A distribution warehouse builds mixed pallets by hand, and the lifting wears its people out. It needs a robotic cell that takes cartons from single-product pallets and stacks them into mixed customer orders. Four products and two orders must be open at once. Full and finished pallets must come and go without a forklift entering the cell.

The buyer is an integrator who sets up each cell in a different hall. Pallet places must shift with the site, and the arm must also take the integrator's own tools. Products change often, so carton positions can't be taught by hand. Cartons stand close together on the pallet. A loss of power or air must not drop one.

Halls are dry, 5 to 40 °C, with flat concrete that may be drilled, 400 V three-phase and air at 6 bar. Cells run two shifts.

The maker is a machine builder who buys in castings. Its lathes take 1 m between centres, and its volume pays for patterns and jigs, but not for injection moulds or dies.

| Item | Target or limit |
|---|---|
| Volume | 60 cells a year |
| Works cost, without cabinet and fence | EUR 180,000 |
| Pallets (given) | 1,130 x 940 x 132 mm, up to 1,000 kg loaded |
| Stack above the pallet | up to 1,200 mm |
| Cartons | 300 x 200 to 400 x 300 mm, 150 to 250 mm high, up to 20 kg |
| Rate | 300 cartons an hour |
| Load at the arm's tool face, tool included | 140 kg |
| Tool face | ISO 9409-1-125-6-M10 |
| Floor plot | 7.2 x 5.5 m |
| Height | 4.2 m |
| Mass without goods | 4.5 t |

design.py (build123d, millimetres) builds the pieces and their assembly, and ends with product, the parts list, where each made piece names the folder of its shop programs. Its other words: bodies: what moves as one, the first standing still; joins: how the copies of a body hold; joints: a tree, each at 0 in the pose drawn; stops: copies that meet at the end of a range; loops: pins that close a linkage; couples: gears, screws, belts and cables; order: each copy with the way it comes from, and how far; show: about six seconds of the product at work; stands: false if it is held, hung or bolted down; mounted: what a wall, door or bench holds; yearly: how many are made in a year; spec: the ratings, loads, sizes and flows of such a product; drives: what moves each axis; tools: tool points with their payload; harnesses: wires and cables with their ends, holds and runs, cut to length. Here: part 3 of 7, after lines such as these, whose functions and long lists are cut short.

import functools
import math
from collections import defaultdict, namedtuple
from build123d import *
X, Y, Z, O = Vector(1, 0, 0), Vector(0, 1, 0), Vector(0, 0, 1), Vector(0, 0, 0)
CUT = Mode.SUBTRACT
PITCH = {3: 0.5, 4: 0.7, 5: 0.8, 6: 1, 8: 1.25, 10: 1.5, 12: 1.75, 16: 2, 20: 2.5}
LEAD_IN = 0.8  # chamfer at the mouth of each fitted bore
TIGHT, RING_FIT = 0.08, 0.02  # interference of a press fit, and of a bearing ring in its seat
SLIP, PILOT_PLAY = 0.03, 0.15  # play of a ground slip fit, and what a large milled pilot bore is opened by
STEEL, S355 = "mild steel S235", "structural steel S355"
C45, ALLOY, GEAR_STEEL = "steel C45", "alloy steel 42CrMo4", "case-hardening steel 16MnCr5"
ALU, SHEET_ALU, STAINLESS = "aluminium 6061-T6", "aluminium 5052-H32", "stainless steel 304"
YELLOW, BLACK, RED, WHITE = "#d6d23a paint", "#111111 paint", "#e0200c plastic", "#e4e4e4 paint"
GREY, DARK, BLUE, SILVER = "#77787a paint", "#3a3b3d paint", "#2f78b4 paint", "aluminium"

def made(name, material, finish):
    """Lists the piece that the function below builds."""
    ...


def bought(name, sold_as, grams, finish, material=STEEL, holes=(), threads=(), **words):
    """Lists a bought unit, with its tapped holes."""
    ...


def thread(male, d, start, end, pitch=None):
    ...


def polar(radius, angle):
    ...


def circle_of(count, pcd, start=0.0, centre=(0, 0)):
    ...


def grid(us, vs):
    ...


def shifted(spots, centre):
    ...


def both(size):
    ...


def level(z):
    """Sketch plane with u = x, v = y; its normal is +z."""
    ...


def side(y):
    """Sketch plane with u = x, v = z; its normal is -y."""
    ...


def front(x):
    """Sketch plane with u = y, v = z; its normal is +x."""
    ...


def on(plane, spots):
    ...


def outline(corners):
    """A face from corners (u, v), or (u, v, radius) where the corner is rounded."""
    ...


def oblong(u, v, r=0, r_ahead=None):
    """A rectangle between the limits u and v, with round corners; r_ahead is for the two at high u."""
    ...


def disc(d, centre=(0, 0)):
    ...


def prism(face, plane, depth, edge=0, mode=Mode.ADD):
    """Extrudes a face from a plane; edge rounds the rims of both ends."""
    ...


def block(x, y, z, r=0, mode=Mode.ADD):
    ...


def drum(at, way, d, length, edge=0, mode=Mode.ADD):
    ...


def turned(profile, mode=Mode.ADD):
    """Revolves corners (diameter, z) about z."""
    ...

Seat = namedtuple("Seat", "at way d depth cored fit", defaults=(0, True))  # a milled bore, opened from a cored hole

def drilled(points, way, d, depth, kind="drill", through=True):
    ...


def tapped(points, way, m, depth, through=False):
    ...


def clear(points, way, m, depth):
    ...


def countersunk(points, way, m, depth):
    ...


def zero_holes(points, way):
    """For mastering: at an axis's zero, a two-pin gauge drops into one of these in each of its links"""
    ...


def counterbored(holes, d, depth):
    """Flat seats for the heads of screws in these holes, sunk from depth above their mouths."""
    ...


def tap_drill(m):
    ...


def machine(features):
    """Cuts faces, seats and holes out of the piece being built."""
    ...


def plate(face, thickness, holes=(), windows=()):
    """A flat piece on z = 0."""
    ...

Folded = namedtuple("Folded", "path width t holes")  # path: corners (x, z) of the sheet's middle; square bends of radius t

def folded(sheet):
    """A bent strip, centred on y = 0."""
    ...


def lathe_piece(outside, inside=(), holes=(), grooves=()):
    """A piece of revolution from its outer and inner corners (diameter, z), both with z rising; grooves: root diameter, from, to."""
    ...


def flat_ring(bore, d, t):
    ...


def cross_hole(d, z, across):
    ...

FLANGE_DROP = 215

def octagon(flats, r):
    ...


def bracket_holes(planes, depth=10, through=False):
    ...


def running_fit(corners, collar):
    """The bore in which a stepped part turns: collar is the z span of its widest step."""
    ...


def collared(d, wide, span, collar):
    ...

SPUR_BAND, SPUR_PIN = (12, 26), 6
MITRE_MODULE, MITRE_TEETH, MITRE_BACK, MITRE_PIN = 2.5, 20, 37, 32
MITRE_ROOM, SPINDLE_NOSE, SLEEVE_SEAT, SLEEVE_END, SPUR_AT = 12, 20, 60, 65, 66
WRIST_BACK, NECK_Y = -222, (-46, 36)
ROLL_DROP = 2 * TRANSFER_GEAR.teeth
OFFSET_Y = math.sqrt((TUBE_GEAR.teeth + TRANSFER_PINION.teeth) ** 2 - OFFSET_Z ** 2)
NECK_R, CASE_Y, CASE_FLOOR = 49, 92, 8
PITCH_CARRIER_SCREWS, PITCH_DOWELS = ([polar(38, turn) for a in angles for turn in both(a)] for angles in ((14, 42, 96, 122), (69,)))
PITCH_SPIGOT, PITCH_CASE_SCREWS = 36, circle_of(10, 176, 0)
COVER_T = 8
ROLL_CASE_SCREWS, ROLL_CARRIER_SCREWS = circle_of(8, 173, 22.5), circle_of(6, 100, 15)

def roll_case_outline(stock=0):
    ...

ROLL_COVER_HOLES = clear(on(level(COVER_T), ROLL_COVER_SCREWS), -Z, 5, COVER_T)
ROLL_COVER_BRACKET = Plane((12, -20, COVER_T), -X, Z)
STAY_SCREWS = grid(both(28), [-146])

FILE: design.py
ROLL_COVER_TAPS = [*tapped([(0, 24, COVER_T)], -Z, 8, COVER_T, True), *bracket_holes([ROLL_COVER_BRACKET], COVER_T, True),
                   *tapped(on(level(COVER_T), STAY_SCREWS), -Z, 5, COVER_T, True)]


@made("Roll cover", ALU, YELLOW)
def make_roll_cover():
    return plate(roll_case_outline(), COVER_T, ROLL_COVER_HOLES + ROLL_COVER_TAPS)


PITCH_RATIO, ROLL_RATIO = 81, 41
PITCH_REDUCER = f"two-stage cycloidal reducer with main bearings, 100N class, {PITCH_RATIO}:1, 1000 N m rated, 2500 peak"
ROLL_REDUCER = f"two-stage cycloidal reducer with main bearings, 40E class, {ROLL_RATIO}:1, 412 N m rated, 1030 peak"
PITCH_REDUCER_HOLES = clear(on(level(45), PITCH_CASE_SCREWS), -Z, 8, 13)
PITCH_GEAR_AT = OFFSET_Y + SPUR_AT - NECK_Y[1]
ROLL_FACE = -198
ROLL_REDUCER_HOLES = clear(on(level(31), ROLL_CASE_SCREWS), Z, 8, 13)
ROLL_CARRIER_TAPS = tapped(on(level(0), ROLL_CARRIER_SCREWS), Z, 8, 14)


@bought("Pitch reducer case", PITCH_REDUCER, 3000, BLACK)
def make_pitch_reducer_case():
    return lathe_piece([(157.96, 11), (157.96, 32), (196, 32), (196, 54)], running_fit(collared(130, 142, (11, 54), (18, 48)), (18, 48)),
                       PITCH_REDUCER_HOLES + counterbored(PITCH_REDUCER_HOLES, 14, 9))


@bought("Pitch reducer carrier", PITCH_REDUCER, 5600, "blackened steel")
def make_pitch_reducer_carrier():
    top = CASE_Y - NECK_Y[1]
    holes = clear(on(level(top), PITCH_CARRIER_SCREWS), -Z, 10, top) + drilled(on(level(0), PITCH_DOWELS), Z, 12 + SLIP, 14, through=False)
    return lathe_piece([(PITCH_SPIGOT - 1, -4), (PITCH_SPIGOT - SLIP, -3.5), (PITCH_SPIGOT - SLIP, 0), (98, 0), (98, 12), *collared(130, 142, (12, top), (18, 48)),
                        (39.96, top), (39.96, top + 4)], running_fit(collared(15, 26, (-4, top + 4), (24, 39)), (24, 39)), holes)

@bought("Pitch reducer input", PITCH_REDUCER, 130, "steel")
def make_pitch_reducer_input():
    return lathe_piece(collared(15, 26, (16, PITCH_GEAR_AT + SPUR_BAND[1]), (24, 39)), holes=cross_hole(4, PITCH_GEAR_AT + SPUR_PIN, 15))


@bought("Roll reducer case", ROLL_REDUCER, 3300, BLACK)
def make_roll_reducer_case():
    return lathe_piece([(156, 2), (156, 20), (192, 20), (192, 44), (89.96, 44), (89.96, 49)],
                       [*running_fit(collared(128, 140, (2, 39), (8, 32)), (8, 32)), (30, 39), (30, 49)],
                       ROLL_REDUCER_HOLES + counterbored(ROLL_REDUCER_HOLES, 14, 11))


@bought("Roll reducer carrier", ROLL_REDUCER, 3900, "blackened steel", holes=ROLL_CARRIER_TAPS)
def make_roll_reducer_carrier():
    return lathe_piece([(59.96, -4), (59.96, 0), *collared(128, 140, (0, 38), (8, 32))],
                       running_fit(collared(15, 26, (-4, 38), (12, 27)), (12, 27)), ROLL_CARRIER_TAPS)


@bought("Roll reducer input", ROLL_REDUCER, 150, "steel")
def make_roll_reducer_input():
    apex = -ROLL_DROP - ROLL_FACE
    return lathe_piece(collared(15, 26, (5, apex - SPINDLE_NOSE), (12, 27)), holes=cross_hole(4, apex - MITRE_PIN, 15))


# ISO 9409-1-125-6-M10; z = 0 is the tool's face
FLANGE_T, TOOL_SCREWS, TOOL_DOWEL = FLANGE_DROP + ROLL_FACE, circle_of(6, 125, 30), polar(62.5, 0)
TOOL_FLANGE = ([(158, 0), (160, 1), (160, FLANGE_T - 1), (158, FLANGE_T)], [(81.6, 0), (80, LEAD_IN), (80, 8), (60, 8), (60, FLANGE_T - 0.5), (61, FLANGE_T)])
TOOL_FLANGE_HOLES = clear(on(level(9), ROLL_CARRIER_SCREWS), Z, 8, FLANGE_T - 9)
TOOL_FLANGE_CUTS = [*TOOL_FLANGE_HOLES, *counterbored(TOOL_FLANGE_HOLES, 13.5, 9), *tapped(on(level(0), TOOL_SCREWS), Z, 10, FLANGE_T, True),
                    *drilled([(*TOOL_DOWEL, 0)], Z, 10, FLANGE_T, "ream")]
FLANGE_ZERO = zero_holes([(*polar(80, 12), FLANGE_T / 2)], -Vector(polar(1, 12)))


@made("Tool flange", C45, "blackened steel")
def make_tool_flange():
    return lathe_piece(*TOOL_FLANGE, TOOL_FLANGE_CUTS + FLANGE_ZERO)


# ================================================================ the case gripper, about J5's axis, STAND_OFF under the tool flange's face
# The suction pad drops below the mast's foot, takes a carton of up to 20 kg by its top, and draws it up under the tray.
# The mast then reaches in, and its fork rises under the carton for the swing. Each of the two strokes waits for the other's home switch.

PLATE_T = 12
STAND_OFF = 15  # keeps the pad's cylinder and tongue clear of the forearm at J4's end
ADAPTER_T = 25
ADAPTER_H = ADAPTER_T + STAND_OFF
HEAD_X, BEAM_Y, BEAM_W, BEAM_H = (-285, 228), 125, 40, 60
BEAM_TOP = -ADAPTER_T - PLATE_T
BEAM_Z, BEAM_BOTTOM = BEAM_TOP - BEAM_H / 2, BEAM_TOP - BEAM_H
RAIL_LENGTH, GUIDE_HEIGHT, RAIL_SCREWS, BLOCK_SCREWS = 380, 28, range(40, 380, 60), grid(both(13), both(13))
CARRIAGE_TOP = BEAM_BOTTOM - GUIDE_HEIGHT
MAST_X, MAST_Y, MAST_W, MAST_FOOT, MAST_TOP = 205, 98, 40, -755, CARRIAGE_TOP - PLATE_T
REACH_STROKE, LIFT_STROKE, DROP_STROKE = 240, 300, 360
REACH_BLOCK_X, SLIDER_X, SCREW_X, LIFT_BLOCK_Z = 162, 130, 185, -715
SHELF_Z, RUNG_Z = -185, -457
FORK_X, FORK_Z = MAST_X - MAST_W / 2 - GUIDE_HEIGHT - PLATE_T, (-770, -630)
PAD_X, PAD_Y, TRAY_TOP, TRAY_T, LID_T, PAD_T, CUP_H, FORK_T = (-405, -105), 270, -375, 10, 8, 25, 24, 8
GASKET_T, GASKET_GAP = 2, 1.6  # 20 % squeeze
LID_Z = -TRAY_T - 25  # the pad's top, from the tray's; the gap leaves a finger room
PAD_Z = LID_Z - LID_T - GASKET_GAP - PAD_T
COLUMN_X, HANGER_T, DROP_AT, PLUNGER_AT = -250, 20, (-252, -55), (-180, -55)

ADAPTER = ([(144, 0), (146, 1), (146, ADAPTER_H - 1), (144, ADAPTER_H), (79.96, ADAPTER_H), (79.96, ADAPTER_H + 5), (77.96, ADAPTER_H + 6)],
           [(50, 0), (50, ADAPTER_H + 6)])
ADAPTER_CUTS = clear(on(level(ADAPTER_H), TOOL_SCREWS), -Z, 10, ADAPTER_H) + drilled([(*TOOL_DOWEL, ADAPTER_H)], -Z, 10, 12, "ream", False)


@made("Tool adapter", ALU, SILVER)
def make_tool_adapter():
    return lathe_piece(*ADAPTER, ADAPTER_CUTS)


# Power, signals and air cross J5 in a swivel round the flange, so no cable winds up. Its rotor is centred by the adapter and screwed to the head plate;
# a forked stay on the wrist keeps its stator from turning, and lets it go when the gripper is lowered off
SWIVEL = ("through-bore swivel, bore 162, with its own bearings and a rubber-faced torque nose: slip ring of 12 ways, 8 A 60 V, with M23 socket and lead, "
          "and a rotary air union with quick coupling")
SWIVEL_D, SWIVEL_Z, SWIVEL_COLLAR, SWIVEL_NOSE = 198, (-11, 35), (2, 24), 32
SWIVEL_SCREWS = grid(both(62), both(62))
SWIVEL_TAPS = tapped(on(level(-ADAPTER_T), SWIVEL_SCREWS), Z, 5, 9.5)
SWIVEL_SOCKET, SWIVEL_AIR_IN, SWIVEL_LEAD, SWIVEL_AIR_OUT = Vector(17, -126, 47), Vector(-18, -126, 57), Vector(-105, 102, -14), Vector(-105, 119, -14)
STAY_T = 3
STAY_HOLES = clear(on(level(STAY_T), STAY_SCREWS), -Z, 5, STAY_T)


@bought("Swivel rotor", SWIVEL, 1100, SILVER, ALU, SWIVEL_TAPS)
def make_swivel_rotor():
    with BuildPart() as part:
        turned([(147, -ADAPTER_T), (SWIVEL_D, -ADAPTER_T), (SWIVEL_D, SWIVEL_Z[0]), *collared(174, 182, SWIVEL_Z, SWIVEL_COLLAR), (164, SWIVEL_Z[1]),
                (162, SWIVEL_Z[1] - 1), (162, SWIVEL_Z[0]), (146.1, SWIVEL_Z[0]), (146.1, 0.5 - ADAPTER_T)])
        prism(outline([(SWIVEL_LEAD.X, 128, 3), (SWIVEL_LEAD.X, 92, 3), (-85, 45), (-45, 85), (-78, 128, 3)]), level(-ADAPTER_T), ADAPTER_T + SWIVEL_Z[0])
        block((SWIVEL_LEAD.X, -80), (92, 128), (SWIVEL_Z[0], -3), 3)
        machine(SWIVEL_TAPS)
    return part.part


@bought("Swivel stator", SWIVEL, 1050, SILVER, ALU)
def make_swivel_stator():
    span = (SWIVEL_Z[0] + 1, SWIVEL_Z[1])
    with BuildPart() as part:
        turned([*((SWIVEL_D, z) for z in span), *running_fit(collared(174, 182, span, SWIVEL_COLLAR), SWIVEL_COLLAR)[::-1]])
        block(both(SWIVEL_NOSE), (-144, -92), (10, span[1]), 4)
        for mouth, d in ((SWIVEL_SOCKET, 23), (SWIVEL_AIR_IN, 20)):
            drum(mouth, -Z, d, mouth.Z - span[1])
    return part.part


@made("Swivel stay", STEEL, BLACK)
def make_swivel_stay():
    tip, crotch = (z - FLANGE_DROP - STAND_OFF for z in (12, SWIVEL_Z[1] + 3))
    half = [(36, -139, 4), (36, -152, 6), (46, -164, 6), (46, tip, 3), (SWIVEL_NOSE + 3, tip), (SWIVEL_NOSE, tip + 5), (SWIVEL_NOSE, crotch, 2)]
    return plate(outline(half + [(-u, *rest) for u, *rest in half[::-1]]), STAY_T, STAY_HOLES)


# a tie goes through the mount, round a cable that lies over it along y
MOUNT_SCREW, MOUNT_H = (-10, 0), 6
MOUNT_HOLE = clear(on(level(2), [MOUNT_SCREW]), -Z, 4, 2)


@bought("Tie mount", "nylon screw mount for cable ties", 1, "white plastic", "PA6")
def make_tie_mount():
    with BuildPart() as part:
        block((-16, 4), both(6), (0, 2))
        block(both(4), both(6), (2, MOUNT_H))
        block(both(4), both(3), (2, 4), mode=CUT)
        machine(MOUNT_HOLE)
    return part.part


def mount_taps(planes, depth):
    return [hole for plane in planes for hole in tapped(on(plane, [MOUNT_SCREW]), -plane.z_dir, 4, depth, True)]


END_SWITCH_SCREW, END_SWITCH_LEAD = (-8, 0), Vector(14, 0, 3)
END_SWITCH_HOLE = clear(on(level(6), [END_SWITCH_SCREW]), -Z, 3, 6)


@bought("End switch", "magnetic cylinder switch 24 V PNP with lead", 10, "black plastic", "PA6")
def make_end_switch():
    return plate(oblong(both(END_SWITCH_LEAD.X), both(5), 1), 6, END_SWITCH_HOLE)


def switch_taps(planes):
    return [hole for plane in planes for hole in tapped(on(plane, [END_SWITCH_SCREW]), -plane.z_dir, 3, 5)]


HEAD_PLATE_SCREWS = grid(both(80), both(BEAM_Y))
HEAD_PLATE_TOOL_HOLES = clear(on(level(0), TOOL_SCREWS), Z, 10, PLATE_T)
HEAD_PLATE_HOLES = clear(on(level(PLATE_T - 6), HEAD_PLATE_SCREWS), -Z, 8, PLATE_T - 6)
HEAD_MOUNTS = [Plane((x, 90, 0), Y, -Z) for x in (95, -95)]
HEAD_PLATE_SWIVEL_HOLES = clear(on(level(0), SWIVEL_SCREWS), Z, 5, PLATE_T)
HEAD_PLATE_CUTS = [*HEAD_PLATE_TOOL_HOLES, *HEAD_PLATE_SWIVEL_HOLES, *HEAD_PLATE_HOLES, *counterbored(HEAD_PLATE_HOLES, 15, 6), *mount_taps(HEAD_MOUNTS, PLATE_T)]


@made("Head plate", ALU, SILVER)
def make_head_plate():
    return plate(oblong(both(110), both(145), 10), PLATE_T, HEAD_PLATE_CUTS)


def grooved(w, h, grooves):
    """Corners of an extruded bar with grooves along its two faces at +u and -u."""
    flank = [(w / 2, -h / 2), *(p for v in grooves for p in ((w / 2, v - 4), (w / 2 - 5, v - 4), (w / 2 - 5, v + 4), (w / 2, v + 4))), (w / 2, h / 2)]
    return flank + [(-u, -v) for u, v in flank]


Profile = namedtuple("Profile", "corners length holes")
BEAM_SECTION, BEAM_END_SCREWS, HEAD_LENGTH = grooved(BEAM_W, BEAM_H, both(15)), grid((0,), both(16)), HEAD_X[1] - HEAD_X[0]
HANGER_SCREWS, BEAM_BRACKET = both(15), Plane((-29, BEAM_H / 2, 110), X, Y)
HEAD_BEAM = Profile(BEAM_SECTION, HEAD_LENGTH, [
    *bracket_holes([BEAM_BRACKET]),
    *tapped(on(level(0), BEAM_END_SCREWS), Z, 6, 15), *tapped(on(level(HEAD_LENGTH), BEAM_END_SCREWS), -Z, 6, 15),
    *tapped([(0, BEAM_H / 2, x - HEAD_X[0]) for x in both(80)], -Y, 8, 17),
    *tapped([(0, -BEAM_H / 2, HEAD_LENGTH - s) for s in RAIL_SCREWS], Y, 4, 8),
    *tapped([(0, -BEAM_H / 2, COLUMN_X + dx - HEAD_X[0] + 12) for dx in HANGER_SCREWS], Y, 8, 18)])
COLUMN_H, PACKING_SCREWS = BEAM_BOTTOM - HANGER_T - TRAY_TOP, (68, 108)
PAD_BLOCK_Z, PAD_BLOCK_PITCH = 8, 35
PAD_COLUMN = Profile(grooved(BEAM_W, BEAM_H, ()), COLUMN_H, [
    *clear(on(front(-BEAM_W / 2), grid(both(PAD_BLOCK_PITCH / 2), [PAD_BLOCK_Z + PAD_BLOCK_PITCH / 2])), X, 6, BEAM_W),
    *tapped(on(front(BEAM_W / 2), grid([0], PACKING_SCREWS)), -X, 8, 20),
    *tapped(on(level(0), BEAM_END_SCREWS), Z, 10, 17.5), *tapped(on(level(COLUMN_H), BEAM_END_SCREWS), -Z, 10, 23)])
# a mast post lies with its u along the gripper's y, and its v toward the back
RUNG_SCREWS, SHELF_SCREWS = [(215, RUNG_Z + dz) for dz in both(10)], [(x, SHELF_Z + 7.5) for x in (195, 215)]
LIFT_RAIL_Z = MAST_FOOT + 3
MAST_POST = Profile(grooved(MAST_W, MAST_W, (0,)), MAST_TOP - MAST_FOOT, [
    *tapped([O], Z, 10, 20), *tapped([Z * (MAST_TOP - MAST_FOOT)], -Z, 12, 26),
    *tapped([(0, MAST_W / 2, LIFT_RAIL_Z + s - MAST_FOOT) for s in RAIL_SCREWS], -Y, 4, 8),
    *clear([(MAST_W / 2, MAST_X - x, z - MAST_FOOT) for x, z in RUNG_SCREWS + SHELF_SCREWS], -X, 6, MAST_W)])


@made("Head beam", ALU, SILVER)
def make_head_beam():
    return plate(outline(HEAD_BEAM.corners), *HEAD_BEAM[1:])


@made("Pad column", ALU, SILVER)
def make_pad_column():
    return plate(outline(PAD_COLUMN.corners), *PAD_COLUMN[1:])


@made("Mast post", ALU, WHITE)
def make_mast_post():
    return plate(outline(MAST_POST.corners), *MAST_POST[1:])


# the end plates lie with u = y, v = z, and their outer face at z = PLATE_T
CYLINDER_SCREWS = [(-12, BEAM_Z + 12), (12, BEAM_Z + 12)]
END_PLATE_HOLES = clear(on(level(PLATE_T), grid(both(BEAM_Y), (BEAM_Z - 16, BEAM_Z + 16)) + CYLINDER_SCREWS), -Z, 6, PLATE_T)
FRONT_PLATE_TAPS = tapped(on(level(PLATE_T), grid(both(MAST_Y), (-120, -96, -58))), -Z, 8, PLATE_T, True)  # for attachments


@made("Front plate", ALU, SILVER)
def make_front_plate():
    half = [(115, -134, 8), (145, -100, 8), (145, -30, 8), (90, -30, 8), (70, -42, 8)]
    return plate(outline(half + [(-u, v, r) for u, v, r in half[::-1]]), PLATE_T, END_PLATE_HOLES + FRONT_PLATE_TAPS, [disc(16, (0, BEAM_Z - 8))])


@made("Back plate", ALU, SILVER)
def make_back_plate():
    return plate(oblong(both(145), (BEAM_BOTTOM, -30), 8), PLATE_T, END_PLATE_HOLES,
                 [*(disc(44, (u, BEAM_Z + 3)) for u in both(79)), oblong(both(19), (BEAM_Z - 16, BEAM_Z), 7)])


GUIDE = "profile rail guide, size 15, 380 long, with one block for 175 N m"
RAIL_HOLES, BLOCK_TAPS = clear([(s, 0, 9.5) for s in RAIL_SCREWS], -Z, 4, 9.5), tapped(on(level(GUIDE_HEIGHT), BLOCK_SCREWS), -Z, 4, 9)


def rail_section(play=0.0):
    flank = [(7.5 + play, 0), (7.5 + play, 7 + play), (5.5 + play, 9), (7.5 + play, 11 - play), (7.5 + play, 15 + play)]
    return outline(flank + [(-u, v) for u, v in flank[::-1]])


@bought("Guide rail", GUIDE, 550, "steel")
def make_guide_rail():
    with BuildPart() as part:
        prism(rail_section(), front(0), RAIL_LENGTH)
        machine(RAIL_HOLES + counterbored(RAIL_HOLES, 7.5, 5.5))
    return part.part


@bought("Guide block", GUIDE, 200, "steel", holes=BLOCK_TAPS)
def make_guide_block():
    with BuildPart() as part:
        block(both(30), both(17), (4.3, GUIDE_HEIGHT), 2)
        prism(rail_section(0.04), front(-31), 62, mode=CUT)
        machine(BLOCK_TAPS)
    return part.part


CYLINDER = f"rodless pneumatic cylinder, bore 32, stroke {REACH_STROKE}, 480 N at 6 bar, cushioned, both ports in one end"
REACH_SWITCHES = [Plane((x, 0, BEAM_Z + 22), Y, Z) for x in (SLIDER_X + 53, SLIDER_X - 53 - REACH_STROKE)]
CYLINDER_TAPS = [hole for x, way in zip(HEAD_X, (X, -X)) for hole in tapped(on(front(x), CYLINDER_SCREWS), way, 6, 15)] + switch_taps(REACH_SWITCHES)
SLIDER_SCREWS = [(SLIDER_X + dx, 0) for dx in both(15)]
SLIDER_TAPS = tapped(on(level(CARRIAGE_TOP), SLIDER_SCREWS), Z, 6, 15)
CYLINDER_PORTS = [Vector(HEAD_X[0], y, BEAM_Z - 8) for y in (10, -10)]


@bought("Reach cylinder", CYLINDER, 1700, SILVER, ALU, CYLINDER_TAPS)
def make_reach_cylinder():
    with BuildPart() as part:
        prism(oblong(both(18), (BEAM_Z - 18, BEAM_Z + 18), 12), front(HEAD_X[0]), HEAD_LENGTH)
        for x in ((HEAD_X[0], SLIDER_X - 45 - REACH_STROKE), (SLIDER_X + 45, HEAD_X[1])):
            prism(oblong(both(22), (BEAM_Z - 22, BEAM_Z + 22), 5), front(x[0]), x[1] - x[0])
        machine(CYLINDER_TAPS)
    return part.part


@bought("Reach slider", CYLINDER, 380, SILVER, ALU, SLIDER_TAPS)
def make_reach_slider():
    with BuildPart() as part:
        prism(oblong(both(22), (CARRIAGE_TOP, BEAM_Z + 22), 4), front(SLIDER_X - 45), 90)
        prism(oblong(both(18.05), (BEAM_Z - 18.05, BEAM_Z + 18.05), 12.05), front(SLIDER_X - 46), 92, mode=CUT)
        machine(SLIDER_TAPS)
    return part.part


CARRIAGE_BLOCK_HOLES = clear(on(level(0), [(REACH_BLOCK_X + u, y + v) for y in both(BEAM_Y) for u, v in BLOCK_SCREWS]), Z, 4, PLATE_T)
CARRIAGE_SLIDER_HOLES = clear(on(level(0), SLIDER_SCREWS), Z, 6, PLATE_T)
CARRIAGE_POST_HOLES = clear(on(level(PLATE_T), grid((MAST_X,), both(MAST_Y))), -Z, 12, PLATE_T)
CARRIAGE_Y, SIDE_PLATE_SCREWS = 150, (112, 185)
CARRIAGE_BRACKET = Plane((111, -74, 0), polar(1, -65), -Z)
CARRIAGE_TAPS = tapped([(x, CARRIAGE_Y, PLATE_T / 2) for x in SIDE_PLATE_SCREWS], -Y, 5, 12) + bracket_holes([CARRIAGE_BRACKET], PLATE_T, True)


@made("Mast carriage", ALU, SILVER)
def make_mast_carriage():
    return plate(oblong((100, 226), both(CARRIAGE_Y), 4), PLATE_T, CARRIAGE_BLOCK_HOLES + CARRIAGE_SLIDER_HOLES + CARRIAGE_POST_HOLES + CARRIAGE_TAPS)


SIDE_PLATE_HOLES = clear([(x, MAST_TOP + PLATE_T / 2, 0) for x in SIDE_PLATE_SCREWS], Z, 5, 4)


@made("Side plate", ALU, WHITE)
def make_side_plate():
    return plate(outline([(50, -30, 6), (50, -140, 10), (105, -185, 8), (150, -185, 8), (196, -142, 8), (196, -30, 6)]), 4, SIDE_PLATE_HOLES)


LIFT_MOTOR_SCREWS = circle_of(4, 70, 45)
SHELF_HOLES = clear(on(level(15), [(SCREW_X + u, v) for u, v in LIFT_MOTOR_SCREWS]), -Z, 5, 15)
MAST_GAP = MAST_Y - MAST_W / 2
SHELF_TAPS = [hole for hand in (-1, 1) for hole in tapped([(x, hand * MAST_GAP, 7.5) for x, _ in SHELF_SCREWS], Y * -hand, 6, 17)]
RUNG_TAPS = [hole for hand in (-1, 1) for hole in tapped([(hand * MAST_GAP, z, 10) for _, z in RUNG_SCREWS], X * -hand, 6, 17)]


@made("Motor shelf", ALU, WHITE)
def make_motor_shelf():
    return plate(oblong((148, 236), both(MAST_GAP), 6), 15, SHELF_HOLES + SHELF_TAPS)


@made("Mast rung", ALU, WHITE)
def make_mast_rung():
    quarter = [(MAST_GAP, 62), (MAST_GAP - 10, 62), (MAST_GAP - 48, 19)]
    half = [(u, -v) for u, v in quarter[::-1]] + quarter
    return plate(outline([(u, RUNG_Z + v) for u, v in half + [(-u, -v) for u, v in half]]), 20, RUNG_TAPS)


FOOT_T = 35
FOOT_HOLES = clear(on(level(11), grid((MAST_X,), both(MAST_Y))), Z, 10, FOOT_T - 11)
FOOT_SINKS = counterbored(FOOT_HOLES, 18, 11)
FOOT_CUTS = [Seat(Vector(SCREW_X, 0, FOOT_T), -Z, 28 - RING_FIT, 8), *drilled([(SCREW_X, 0, FOOT_T - 8)], -Z, 22, FOOT_T - 8), *FOOT_HOLES]


def mast_foot_outline():
    notches = [corner for y in range(-125, 126, 50) for corner in ((250, y - 12, 4), (234, y - 12, 9), (234, y + 12, 9), (250, y + 12, 4))]
    return outline([(164, -175, 8), (250, -175, 8), *notches, (250, 175, 8), (164, 175, 8)])


@made("Mast foot", ALU, WHITE)
def make_mast_foot():
    return plate(mast_foot_outline(), FOOT_T, FOOT_CUTS + FOOT_SINKS)


# z = 0 is the motor's back, under the shelf
LIFT_DRIVE, LIFT_LEAD = "ball screw servo actuator 48 V 4 A, 0.45 N m at 3600 rpm, 6 A peak, with brake, encoder and RS-485 driver, screw 20 x 5", 5
LIFT_SOCKET = Vector(20, -56, -49)
LIFT_MOTOR_TAPS = tapped(on(level(0), LIFT_MOTOR_SCREWS), -Z, 5, 12)
NUT_TAPS = tapped([(FORK_X + PLATE_T - SCREW_X, y, 0) for y in both(20)], X, 6, 15)


@bought("Lift motor", LIFT_DRIVE, 1900, "#555759 paint", ALU, LIFT_MOTOR_TAPS)
def make_lift_motor():
    with BuildPart() as part:
        block(both(35), both(35), (-22, 0), 6)
        block((LIFT_SOCKET.X, 35), (-68, 0), (-62, -18), 3)
        prism(octagon(70, 4), level(-130), 110)
        turned([(0, -156), (44, -156), (64, -130), (0, -130)])
        turned([(0, -156), *running_fit(collared(20, 30, (-156, -110), (-140, -120)), (-140, -120)), (0, -110)], CUT)
        machine(LIFT_MOTOR_TAPS)
    return part.part


@bought("Lift screw", LIFT_DRIVE, 1100, "steel")
def make_lift_screw():
    foot = MAST_FOOT - SHELF_Z
    return lathe_piece([(12, foot - 8), (12, foot), (16, foot), *collared(20, 30, (foot + 2, -112), (-140, -120))])


@bought("Lift nut", LIFT_DRIVE, 520, "steel", holes=NUT_TAPS)
def make_lift_nut():
    with BuildPart() as part:
        block((FORK_X + PLATE_T - SCREW_X, 17), both(28), both(25), 4)
        drum(Z * -25, Z, 20.1, 50, mode=CUT)
        machine(NUT_TAPS)
    return part.part


FORK_BLOCK_HOLES = clear(on(level(0), [(y + u, LIFT_BLOCK_Z + v) for y in both(MAST_Y) for u, v in BLOCK_SCREWS]), Z, 4, PLATE_T)
SENSOR_AT, SENSOR_SCREWS = (53, -700), both(24)
FORK_NUT_HOLES = clear(on(level(0), grid(both(20), (LIFT_BLOCK_Z,))), Z, 6, PLATE_T)
FORK_SENSOR_HOLES = clear([(SENSOR_AT[0], SENSOR_AT[1] + dz, 0) for dz in SENSOR_SCREWS], Z, 4, PLATE_T)
TINE_SCREWS, FORK_EDGE, CHAIN_END_SCREWS = (-100, -35, 35, 100), 118, grid([FORK_X + PLATE_T / 2], (-651, -639))
FORK_TAPS = [*tapped([(y, FORK_Z[0], PLATE_T / 2) for y in TINE_SCREWS], Y, 6, 16), *tapped([(FORK_EDGE, z, PLATE_T / 2) for _, z in CHAIN_END_SCREWS], -X, 4, 10)]
TINE_HOLES = clear([(FORK_X + PLATE_T / 2, y, 0) for y in TINE_SCREWS], Z, 6, FORK_T)


@made("Fork back", ALU, "#9fb0c6 paint")
def make_fork_back():
    return plate(oblong(both(FORK_EDGE), FORK_Z, 3), PLATE_T, FORK_BLOCK_HOLES + FORK_NUT_HOLES + FORK_SENSOR_HOLES + FORK_TAPS,
                 [disc(24, SENSOR_AT)])  # the sensor looks at the carton through here


@made("Fork", STAINLESS, "stainless steel")
def make_fork():
    tip = PAD_X[1] + 7  # the pad drops past here
    tines = [corner for y in (105, 35, -35, -105) for corner in ((110, y + 21, 8), (tip, y + 13, 10), (tip, y - 13, 10), (110, y - 21, 8))]
    return plate(outline([(162, -127, 5), (162, 127, 5), *tines[1:-1]]), FORK_T, TINE_HOLES)


SENSOR_TAPS = tapped([Z * dz for dz in SENSOR_SCREWS], X, 4, 10)


@bought("Carton sensor", "laser distance sensor 24 V with M8 socket", 90, "#dcdcdc plastic", "ABS", SENSOR_TAPS)
def make_carton_sensor():
    with BuildPart() as part:
        block((0, 40), both(19), (-38, 36), 4)
        machine(SENSOR_TAPS)
    return part.part


# The duct and the chain arm lie with their x along the gripper's x, and their z along its y.
DUCT_Z, DUCT_Y = (MAST_FOOT + 1, -160), (MAST_Y + MAST_W / 2, 212)
DUCT_MIDDLE, DUCT_TIE = sum(DUCT_Z) / 2, Vector(216, DUCT_Y[1], -380)
# The chain hangs across the mast's side, in the plane of the fork's back: clear of the pad and the carton, and above the foot's sole.
CHAIN_X, CHAIN_Y, CHAIN_H, CHAIN_BEND, CHAIN_ENDS = (FORK_X, FORK_X + 18), (141, 251), 22, -722, (-678, -560)
CHAIN_ARM_Z, CHAIN_ARM_SCREWS = CHAIN_ENDS[1] - 12, (204, 218)
CHAIN_SCREWS = grid([CHAIN_Y[1] + 16], [CHAIN_ARM_Z + dz for dz in both(6)])
DUCT_FACE, DUCT_HEAD_SCREWS = 230, grid((140, 190), [DUCT_Z[1] - 40])
DUCT_HEAD_HOLES = clear(on(level(3), DUCT_HEAD_SCREWS), -Z, 4, 3)
CABLE_DUCT = Folded([(186, DUCT_Y[0] + 1), (DUCT_FACE - 1, DUCT_Y[0] + 1), (DUCT_FACE - 1, DUCT_Y[1]), (198, DUCT_Y[1])], DUCT_Z[1] - DUCT_Z[0], 2,
                    [*clear([(x, DUCT_MIDDLE - z, DUCT_Y[0] + 2) for x, z in RUNG_SCREWS + SHELF_SCREWS], -Z, 6, 2),
                     *clear([(x, DUCT_MIDDLE - CHAIN_ARM_Z, DUCT_Y[1] + 1) for x in CHAIN_ARM_SCREWS], -Z, 4, 2),
                     *clear([(DUCT_FACE, DUCT_MIDDLE - z, y) for y, z in DUCT_HEAD_SCREWS], -X, 4, 2),
                     *drilled([(DUCT_TIE.X, DUCT_MIDDLE - DUCT_TIE.Z, DUCT_Y[1] + 1)], -Z, 7, 2)])
CHAIN_ARM = Folded([(226, DUCT_Y[1] + 2.5), (CHAIN_X[1] + 1.5, DUCT_Y[1] + 2.5), (CHAIN_X[1] + 1.5, CHAIN_Y[1] + 23)], 24, 3,
                   [*clear([(x, 0, DUCT_Y[1] + 4) for x in CHAIN_ARM_SCREWS], -Z, 4, 3),
                    *clear([(CHAIN_X[1] + 3, CHAIN_ARM_Z - z, y) for y, z in CHAIN_SCREWS], -X, 4, 3)])
CHAIN = "energy chain 22 x 18, bend radius 55, with end links"
CHAIN_TAPS, CHAIN_END_HOLES = tapped(on(front(CHAIN_X[1]), CHAIN_SCREWS), -X, 4, 10), clear(on(side(FORK_EDGE + 4), CHAIN_END_SCREWS), -Y, 4, 4)
CHAIN_END_TOP = CHAIN_ENDS[0] + 18


@made("Cable duct", SHEET_ALU, "#b9b9b9 paint")
def make_cable_duct():
    return folded(CABLE_DUCT)


@made("Duct head", SHEET_ALU, "#c9c9c9 paint")
def make_duct_head():
    return plate(oblong(DUCT_Y, (DUCT_Z[1] - 70, DUCT_Z[1]), 4), 3, DUCT_HEAD_HOLES)


@made("Chain arm", SHEET_ALU, WHITE)
def make_chain_arm():
    return folded(CHAIN_ARM)


def chain_tooth(y, z):
    """The cable is tied to it."""
    block((CHAIN_X[1] - 3, CHAIN_X[1]), (y - 4, y + 4), (z, z + 18))


@bought("Energy chain", CHAIN, 90, "#d8d8d8 plastic", "PA6", CHAIN_TAPS)
def make_energy_chain():
    centre, radius, (moving, fixed) = sum(CHAIN_Y) / 2, (CHAIN_Y[1] - CHAIN_Y[0]) / 2, CHAIN_ENDS

    def hairpin(r):
        return [(centre - r, moving), (centre - r, CHAIN_BEND - r, r - 0.5), (centre + r, CHAIN_BEND - r, r - 0.5), (centre + r, fixed)]

    links = [(y, z, 0) for y, top in zip(CHAIN_Y, CHAIN_ENDS) for z in range(CHAIN_BEND + 10, top - 5, 20)]
    links += [(centre + u, CHAIN_BEND + v, a) for a in range(190, 360, 20) for u, v in [polar(radius, a)]]
    with BuildPart() as part:
        for x in (CHAIN_X[0], CHAIN_X[1] - 3):
            prism(outline(hairpin(radius + CHAIN_H / 2) + hairpin(radius - CHAIN_H / 2)[::-1]), front(x), 3)
        add([Solid.extrude(front(CHAIN_X[0] + 1) * Pos(y, z) * Rot(0, 0, a) * oblong(u, both(4)), X * (CHAIN_X[1] - CHAIN_X[0] - 2))
             for y, z, a in links for u in ((-10.5, -8), (8, 10.5))])
        block(CHAIN_X, (CHAIN_Y[1] + 8, CHAIN_Y[1] + 22), (fixed - 24, fixed))
        chain_tooth(CHAIN_Y[1], fixed)
        machine(CHAIN_TAPS)
    return part.part


@bought("Chain end", CHAIN, 8, "#d8d8d8 plastic", "PA6")
def make_chain_end():
    z = (CHAIN_ENDS[0] + 0.5, CHAIN_END_TOP)
    with BuildPart() as part:
        block(CHAIN_X, (FORK_EDGE, CHAIN_Y[0] + CHAIN_H / 2), z)
        block(CHAIN_X, (FORK_EDGE, FORK_EDGE + 4), (z[1], FORK_Z[1]))
        block((CHAIN_X[0] + 3, CHAIN_X[1] - 3), (CHAIN_Y[0] - 8, CHAIN_Y[0] + 8), z, mode=CUT)
        chain_tooth(CHAIN_Y[0], z[1])
        machine(CHAIN_END_HOLES)
    return part.part


def square(w, centre, r):
    return oblong(*((c - w / 2, c + w / 2) for c in centre), r)


DROP = f"compact pneumatic cylinder ISO 21287, bore 40, stroke {DROP_STROKE}, pulls 680 N at 6 bar, cushions for 1.7 J, both ports at the rod's end"
DROP_W, DROP_LENGTH, DROP_SCREWS = 55, DROP_STROKE + 45, shifted(grid(both(19), both(19)), DROP_AT)
DROP_SWITCHES = [Plane((DROP_AT[0], DROP_AT[1] - DROP_W / 2, 28 + rise), -X, -Y) for rise in (0, DROP_STROKE)]
DROP_TAPS, DROP_ROD_TAPS = tapped(on(level(0), DROP_SCREWS), Z, 6, 14) + switch_taps(DROP_SWITCHES), tapped([Z * LID_Z], Z, 8, 14)
DROP_PORTS = [Vector(DROP_AT[0] - DROP_W / 2, DROP_AT[1] + 10, TRAY_TOP + z) for z in (55, 80)]
PORT_THREAD_D, PORT_PITCH, PORT_DEPTH = 9.73, 0.907, 7  # G1/8
PORT_SEATS = [Plane(port - Z * TRAY_TOP, Y, -X) for port in DROP_PORTS]
PORT_THREADS = [thread(False, PORT_THREAD_D, seat.origin, seat.offset(-PORT_DEPTH).origin, PORT_PITCH) for seat in PORT_SEATS]
SLOW_STEM, SLOW_MOUTH = 5, Vector(22, 0, 16)


@bought("Drop cylinder", DROP, 1700, SILVER, ALU, DROP_TAPS, PORT_THREADS)
def make_drop_cylinder():
    with BuildPart() as part:
        prism(square(DROP_W, DROP_AT, 6), level(0), DROP_LENGTH)
        drum((*DROP_AT, 0), Z, 12.1, 22, mode=CUT)
        drum((*DROP_AT, 22), Z, 40, DROP_STROKE + 12, mode=CUT)
        for seat in PORT_SEATS:
            drum(seat.origin, X, PORT_THREAD_D, PORT_DEPTH, mode=CUT)
        machine(DROP_TAPS)
    return part.part


# One in each port slows the pad to 200 mm/s for the last 40 mm of its stroke, before the piston meets its cushion
@bought("Slow-down valve", "two-speed exhaust throttle with its own air timer, swivel elbow for 6 mm hose, sealed G1/8 stem", 45, "#cfcfcf plastic", "PBT-GF30",
        threads=[thread(True, PORT_THREAD_D, O, Z * -SLOW_STEM, PORT_PITCH)])
def make_slow_down_valve():
    with BuildPart() as part:
        turned([(0, -SLOW_STEM), (PORT_THREAD_D, -SLOW_STEM), (PORT_THREAD_D, 0), (20, 0), (20, 26, 2), (12, 26), (12, 32), (0, 32)])
        drum(SLOW_MOUTH, -X, 12, SLOW_MOUTH.X)
        drum(Z * -SLOW_STEM, Z, 4, SLOW_STEM + SLOW_MOUTH.Z + 3, mode=CUT)
        drum(SLOW_MOUTH, -X, 3.5, SLOW_MOUTH.X, mode=CUT)
    return part.part


@bought("Drop rod", DROP, 450, "steel", holes=DROP_ROD_TAPS)
def make_drop_rod():
    piston = DROP_STROKE + 22
    return lathe_piece([(12, LID_Z), (12, piston), (39.9, piston), (39.9, piston + 12)], holes=DROP_ROD_TAPS)


# The pad's guide: a rail on a tongue that stands on the lid runs through a ball block on the column. It takes the side loads and all three moments
# (55 N m at 0.3 g and full drop, 18 N m from the rod's offset), so the rod only lifts, 365 N with the heaviest carton
PAD_GUIDE = "profile rail guide, size 25, 444 long, with one greased ball block for 320 N m"
PACKING_T, PAD_GUIDE_H, PAD_RAIL_L, TONGUE_W, TONGUE_T = 8, 33, 444, 50, 25
PAD_RAIL_SCREWS, TONGUE_FACE = range(12, PAD_RAIL_L, 60), BEAM_W / 2 + PACKING_T + PAD_GUIDE_H
PAD_RAIL = Plane((COLUMN_X, TONGUE_FACE, LID_Z + 1), Z, -Y)
PAD_RAIL_HOLES = clear([(s, 0, 9) for s in PAD_RAIL_SCREWS], -Z, 6, 9)
PAD_BLOCK_TAPS = tapped(on(level(PAD_GUIDE_H), grid(both(PAD_BLOCK_PITCH / 2), both(PAD_BLOCK_PITCH / 2))), -Z, 6, 9.5)
TONGUE_AT, TONGUE_SCREWS = (COLUMN_X, TONGUE_FACE + TONGUE_T / 2), grid(both(16), [0])
PAD_TONGUE = Profile(grooved(TONGUE_W, TONGUE_T, ()), PAD_RAIL_L + 1, [
    *tapped(TONGUE_SCREWS, Z, 8, 24), *tapped([(0, -TONGUE_T / 2, s + 1) for s in PAD_RAIL_SCREWS], Y, 6, 14)])
# the packing lies with u = x from the column's middle and v = z; the block's face is its z = 0
PACKING_SINKS = countersunk(on(level(PACKING_T), grid(both(PAD_BLOCK_PITCH / 2), [PAD_BLOCK_Z - PAD_BLOCK_PITCH / 2])), -Z, 6, PACKING_T)
PACKING_HOLES = clear(grid([0], PACKING_SCREWS), Z, 8, PACKING_T)
PACKING_CUTS = [*PACKING_SINKS, *PACKING_HOLES, *clear(grid(both(PAD_BLOCK_PITCH / 2), [PAD_BLOCK_Z + PAD_BLOCK_PITCH / 2]), Z, 6, PACKING_T)]


def pad_rail_section(play=0.0):
    flank = [(11.5 + play, 0), (11.5 + play, 9 + play), (9 + play, 11.5), (11.5 + play, 14 - play), (11.5 + play, 18 + play)]
    return outline(flank + [(-u, v) for u, v in flank[::-1]])


def guide_window(y):
    return oblong((COLUMN_X - 28, COLUMN_X + 28), (y, TONGUE_FACE + TONGUE_T + 3), 2)


@bought("Pad rail", PAD_GUIDE, 1230, "steel")
def make_pad_rail():
    with BuildPart() as part:
        prism(pad_rail_section(), front(0), PAD_RAIL_L)
        machine(PAD_RAIL_HOLES + counterbored(PAD_RAIL_HOLES, 11, 9))
    return part.part


@bought("Pad block", PAD_GUIDE, 410, "steel", holes=PAD_BLOCK_TAPS)
def make_pad_block():
    with BuildPart() as part:
        block(both(41), both(24), (7, PAD_GUIDE_H), 2)
        prism(pad_rail_section(0.04), front(-42), 84, mode=CUT)
        machine(PAD_BLOCK_TAPS)
    return part.part


@made("Pad tongue", ALU, SILVER)
def make_pad_tongue():
    return plate(outline(PAD_TONGUE.corners), *PAD_TONGUE[1:])


@made("Block packing", ALU, SILVER)
def make_block_packing():
    return plate(oblong(both(26), (-20, 122), 3), PACKING_T, PACKING_CUTS)


COLUMN_SCREWS = grid((COLUMN_X - 16, COLUMN_X + 16), [0])
HANGER_HOLES = clear(on(level(0), grid([COLUMN_X + 12 + dx for dx in HANGER_SCREWS], both(BEAM_Y))), Z, 8, HANGER_T)
HANGER_COLUMN_HOLES = clear(on(level(HANGER_T - 10), COLUMN_SCREWS), -Z, 10, HANGER_T - 10)
HANGER_SINKS = counterbored(HANGER_COLUMN_HOLES, 18, 10)


@made("Pad hanger", ALU, SILVER)
def make_pad_hanger():
    return plate(oblong((COLUMN_X - 55, COLUMN_X + 44), both(145), 5), HANGER_T, HANGER_HOLES + HANGER_COLUMN_HOLES + HANGER_SINKS,
                 [square(DROP_W + 2, DROP_AT, 6), guide_window(TONGUE_FACE - 21)])

# The vacuum's way: cups, the pad's middle room, the hollow plunger, the standpipe that it slides in, the plenum's gallery, the ejector.
# The six middle cups take a carton from 245 x 175. Each further row has a room of its own, and the valve over its rib shuts it off
# when the row lies on a neighbour. To let go, the ejector's air is shut off and the blow-off valve feeds the plenum, on the cups' side of
# the check valve: the 1.9 l are at the room's pressure in 0.15 s, and the pad rises only when the vacuum switch has dropped
RIB_Y, RIB_W, ZONE_VALVE_X = (-175, -95, 95, 175), 14, -360
ZONE_VALVES, ZONE_PORTS, ZONE_SCREWS, ZONE_BORE = grid([ZONE_VALVE_X], RIB_Y), grid([0], both(16)), grid(both(15.5), [0]), 10
LID_MOUNT, TRAY_MOUNT, ZONE_CABLE_AT = Plane((ZONE_VALVE_X, 0, LID_T), Y, Z), Plane((-322, -45, 0), X, -Z), (-322, -105)
PAD_SCREWS = grid((PAD_X[0] + 12, PAD_X[1] - 12), (12 - PAD_Y, *RIB_Y[1:3], PAD_Y - 12)) + grid([sum(PAD_X) / 2], both(PAD_Y - 12))
CUPS = grid((-345, -255, -165), (-215, -135, -55, 55, 135, 215))
PAD_WALLS = [24 - PAD_Y, *(y + dy for y in RIB_Y for dy in both(RIB_W / 2)), PAD_Y - 24]
PAD_POCKETS, PAD_POCKET_DEPTH = [((PAD_X[0] + 24, PAD_X[1] - 24), y, 20) for y in zip(PAD_WALLS[::2], PAD_WALLS[1::2])], 13
PAD_HOLES = clear(on(level(0), PAD_SCREWS), Z, 6, PAD_T)
CUP_TAPS = tapped(on(level(PAD_T - PAD_POCKET_DEPTH), CUPS), -Z, 12, PAD_T - PAD_POCKET_DEPTH, True)
LID_TAPS = [*tapped(on(level(0), PAD_SCREWS), Z, 6, LID_T, True), *mount_taps([LID_MOUNT], LID_T),
            *(hole for at in ZONE_VALVES for hole in tapped(on(level(LID_T), shifted(ZONE_SCREWS, at)), -Z, 4, LID_T, True))]
LID_HOLES = clear([DROP_AT, *shifted(TONGUE_SCREWS, TONGUE_AT)], Z, 8, LID_T)
EJECTOR_AT, VALVES_AT, BOARD_AT = (-175, 62), (-265, 185), (-302, -215)
PLENUM_X, PLENUM_Y, PLENUM_H, GALLERY_Z = (-215, -135), (-98, 117), 78, 53
EJECTOR_SCREWS, VALVE_SCREWS = grid(both(30), both(45)), grid(both(112), (0,))
PLENUM_SCREWS = grid((PLENUM_X[0] + 10, PLENUM_X[1] - 10), (PLENUM_Y[0] + 12, PLENUM_Y[1] - 30))
BOARD_SIZE, BOARD_SCREWS, BOX_SCREWS, SPACER = (160, 64), grid(both(75), (-27, 14)), grid(both(94), (0,)), 8
TRAY_BRACKETS = {"tray": Plane((-165, -219, 0), Y, Z), "valves": Plane((-350, -10, 0), -X, Z)}
TRAY_COLUMN_HOLES, TRAY_PLENUM_HOLES, TRAY_DROP_HOLES = (clear(on(level(0), spots), Z, m, TRAY_T)
                                                         for m, spots in ((10, COLUMN_SCREWS), (6, PLENUM_SCREWS), (6, DROP_SCREWS)))
TRAY_CUTS = [*TRAY_COLUMN_HOLES, *TRAY_PLENUM_HOLES, *TRAY_DROP_HOLES, *bracket_holes([plane.offset(TRAY_T) for plane in TRAY_BRACKETS.values()], TRAY_T, True),
             *mount_taps([TRAY_MOUNT], TRAY_T),
             *(hole for m, spots, at in ((5, VALVE_SCREWS, VALVES_AT), (3, BOARD_SCREWS, BOARD_AT), (4, BOX_SCREWS, BOARD_AT))
               for hole in tapped(on(level(TRAY_T), shifted(spots, at)), -Z, m, TRAY_T, True))]


def pad_outline():
    return oblong(PAD_X, both(PAD_Y), 12)


@made("Valve tray", ALU, "#c9c9c9 paint")
def make_valve_tray():
    slots = [oblong((x, x + 36), (PAD_Y - 34, PAD_Y - 22), 5) for x in range(PAD_X[0] + 32, PAD_X[1] - 50, 50)]
    return plate(pad_outline(), TRAY_T, TRAY_CUTS, [disc(16, DROP_AT), disc(33, PLUNGER_AT), disc(24, ZONE_CABLE_AT), guide_window(BEAM_W / 2 - 0.5), *slots])


@made("Suction pad", ALU, "#c9c9c9 paint")
def make_suction_pad():
    with BuildPart() as part:
        prism(pad_outline(), level(0), PAD_T)
        for pocket in PAD_POCKETS:
            prism(oblong(*pocket), level(PAD_T - PAD_POCKET_DEPTH), PAD_POCKET_DEPTH, mode=CUT)
        machine(PAD_HOLES + CUP_TAPS)
    return part.part


@made("Pad gasket", "rubber NBR", "black rubber")
def make_pad_gasket():
    return plate(pad_outline(), GASKET_T, clear(on(level(0), PAD_SCREWS), Z, 6, GASKET_T), [oblong(*pocket) for pocket in PAD_POCKETS])


@made("Pad lid", ALU, "#c9c9c9 paint")
def make_pad_lid():
    ports = [disc(ZONE_BORE, spot) for at in ZONE_VALVES for spot in shifted(ZONE_PORTS, at)]
    return plate(pad_outline(), LID_T, LID_TAPS + LID_HOLES, [disc(21, PLUNGER_AT), *ports])


ZONE_HOLES, ZONE_LEAD = clear(on(level(5), ZONE_SCREWS), -Z, 4, 5), Vector(-11, 14, 12)


@bought("Zone valve", "flat 2/2 vacuum valve, normally open, bore 8, coil 24 V 3 W with leads, seals in its base", 90, "#cfcfcf plastic", "PA6-GF30")
def make_zone_valve():
    with BuildPart() as part:
        block(both(20), both(28), (0, 5), 3)
        block(both(-ZONE_LEAD.X), both(28), (5, 20), 3)
        for port in ZONE_PORTS:
            drum((*port, 0), Z, ZONE_BORE, 16, mode=CUT)
        drum((*ZONE_PORTS[0], 10), Y, 8, 2 * ZONE_PORTS[1][1], mode=CUT)
        machine(ZONE_HOLES)
    return part.part


@bought("Suction cup", "bellows suction cup 62 with sealed M12 stem and self-closing valve", 40, "#3c9a4a rubber", "rubber NBR", threads=[thread(True, 12, O, Z * 12)])
def make_suction_cup():
    return lathe_piece([(62, -CUP_H), (40, -17), (54, -12), (22, -5), (22, 0), (12, 0), (12, 12)], [(56, -CUP_H), (33, -17), (45, -12), (6, -7), (6, 12)])


BONDED_SEALS = {8: (8.7, 14, 1), 20: (20.7, 28, 1.5)}
for m, sizes in BONDED_SEALS.items():
    bought(f"Sealing washer M{m}", "steel washer with a bonded NBR lip, {} x {} x {}".format(*sizes), m / 8, "zinc steel")


def make_sealing_washer(m):
    return flat_ring(*BONDED_SEALS[m])


# Plunger, bush and standpipe are measured from the tray's top
PLUNGER_D, PLUNGER_BORE, PLUNGER_SPAN = 30, 14, (LID_Z - LID_T - 10, DROP_STROKE + 44)
PLUNGER_SHOULDER = LID_Z + BONDED_SEALS[20][2]
PLUNGER = [(18, PLUNGER_SPAN[0]), (20, PLUNGER_SPAN[0] + 1), (20, PLUNGER_SHOULDER), (PLUNGER_D - 2, PLUNGER_SHOULDER),
           (PLUNGER_D - 0.06, PLUNGER_SHOULDER + 1), (PLUNGER_D - 0.06, PLUNGER_SPAN[1] - 3), (PLUNGER_D - 2, PLUNGER_SPAN[1])]
PLUNGER_THREAD = (20, PITCH[20], 14)
PLUNGER_BUSH = ([(39, 7), (40 + TIGHT, 7.5), (40 + TIGHT, 43), (39, 44)], [(PLUNGER_D + 1.5, 7), (PLUNGER_D + 0.5, 7.5), (PLUNGER_D + 0.5, 44)])
STANDPIPE_D, STANDPIPE_WALL, STANDPIPE_SPAN = 45, 4, (PLENUM_H - 16, PLUNGER_SPAN[1] + 8)
STANDPIPE_CAP = [(36, -4), (36.8, -3.5), (36.8, 0), (STANDPIPE_D, 0), (STANDPIPE_D, 1.5), (STANDPIPE_D - 1, 2)]
SWITCH_SEAT = Plane((PLUNGER_AT[0], PLENUM_Y[0], GALLERY_Z), X, -Y)
PLENUM_CUTS = [Seat(Vector(*PLUNGER_AT, 0), Z, 40, 44), Seat(Vector(*PLUNGER_AT, PLENUM_H), -Z, 37, PLENUM_H - 43, 0, False),
               Seat(Vector(*PLUNGER_AT, PLENUM_H), -Z, STANDPIPE_D + 0.3, 16, 37), Seat(Vector(*EJECTOR_AT, PLENUM_H), -Z, 40, PLENUM_H - 43, 0, False),
               *tapped(on(level(PLENUM_H), shifted(EJECTOR_SCREWS, EJECTOR_AT)), -Z, 6, 14), *tapped(on(level(0), PLENUM_SCREWS), Z, 6, 12)]
BLOW_SEAT, BLOW_MOUTH = Plane((EJECTOR_AT[0], PLENUM_Y[1], GALLERY_Z), Z - X, Y), Vector(21, 0, 13)
GALLERY = [*drilled([SWITCH_SEAT.origin], Y, tap_drill(16), EJECTOR_AT[1] - 12 - PLENUM_Y[0]), *tapped([SWITCH_SEAT.origin], Y, 16, 20),
           *drilled([BLOW_SEAT.origin], -Y, tap_drill(10), PLENUM_Y[1] - EJECTOR_AT[1] - 12), *tapped([BLOW_SEAT.origin], -Y, 10, 13)]
EJECTOR_HOLES = clear(on(level(12), EJECTOR_SCREWS), -Z, 6, 12)


@made("Plunger", C45, "chrome")
def make_plunger():
    return lathe_piece(PLUNGER, [(PLUNGER_BORE, z) for z in PLUNGER_SPAN])
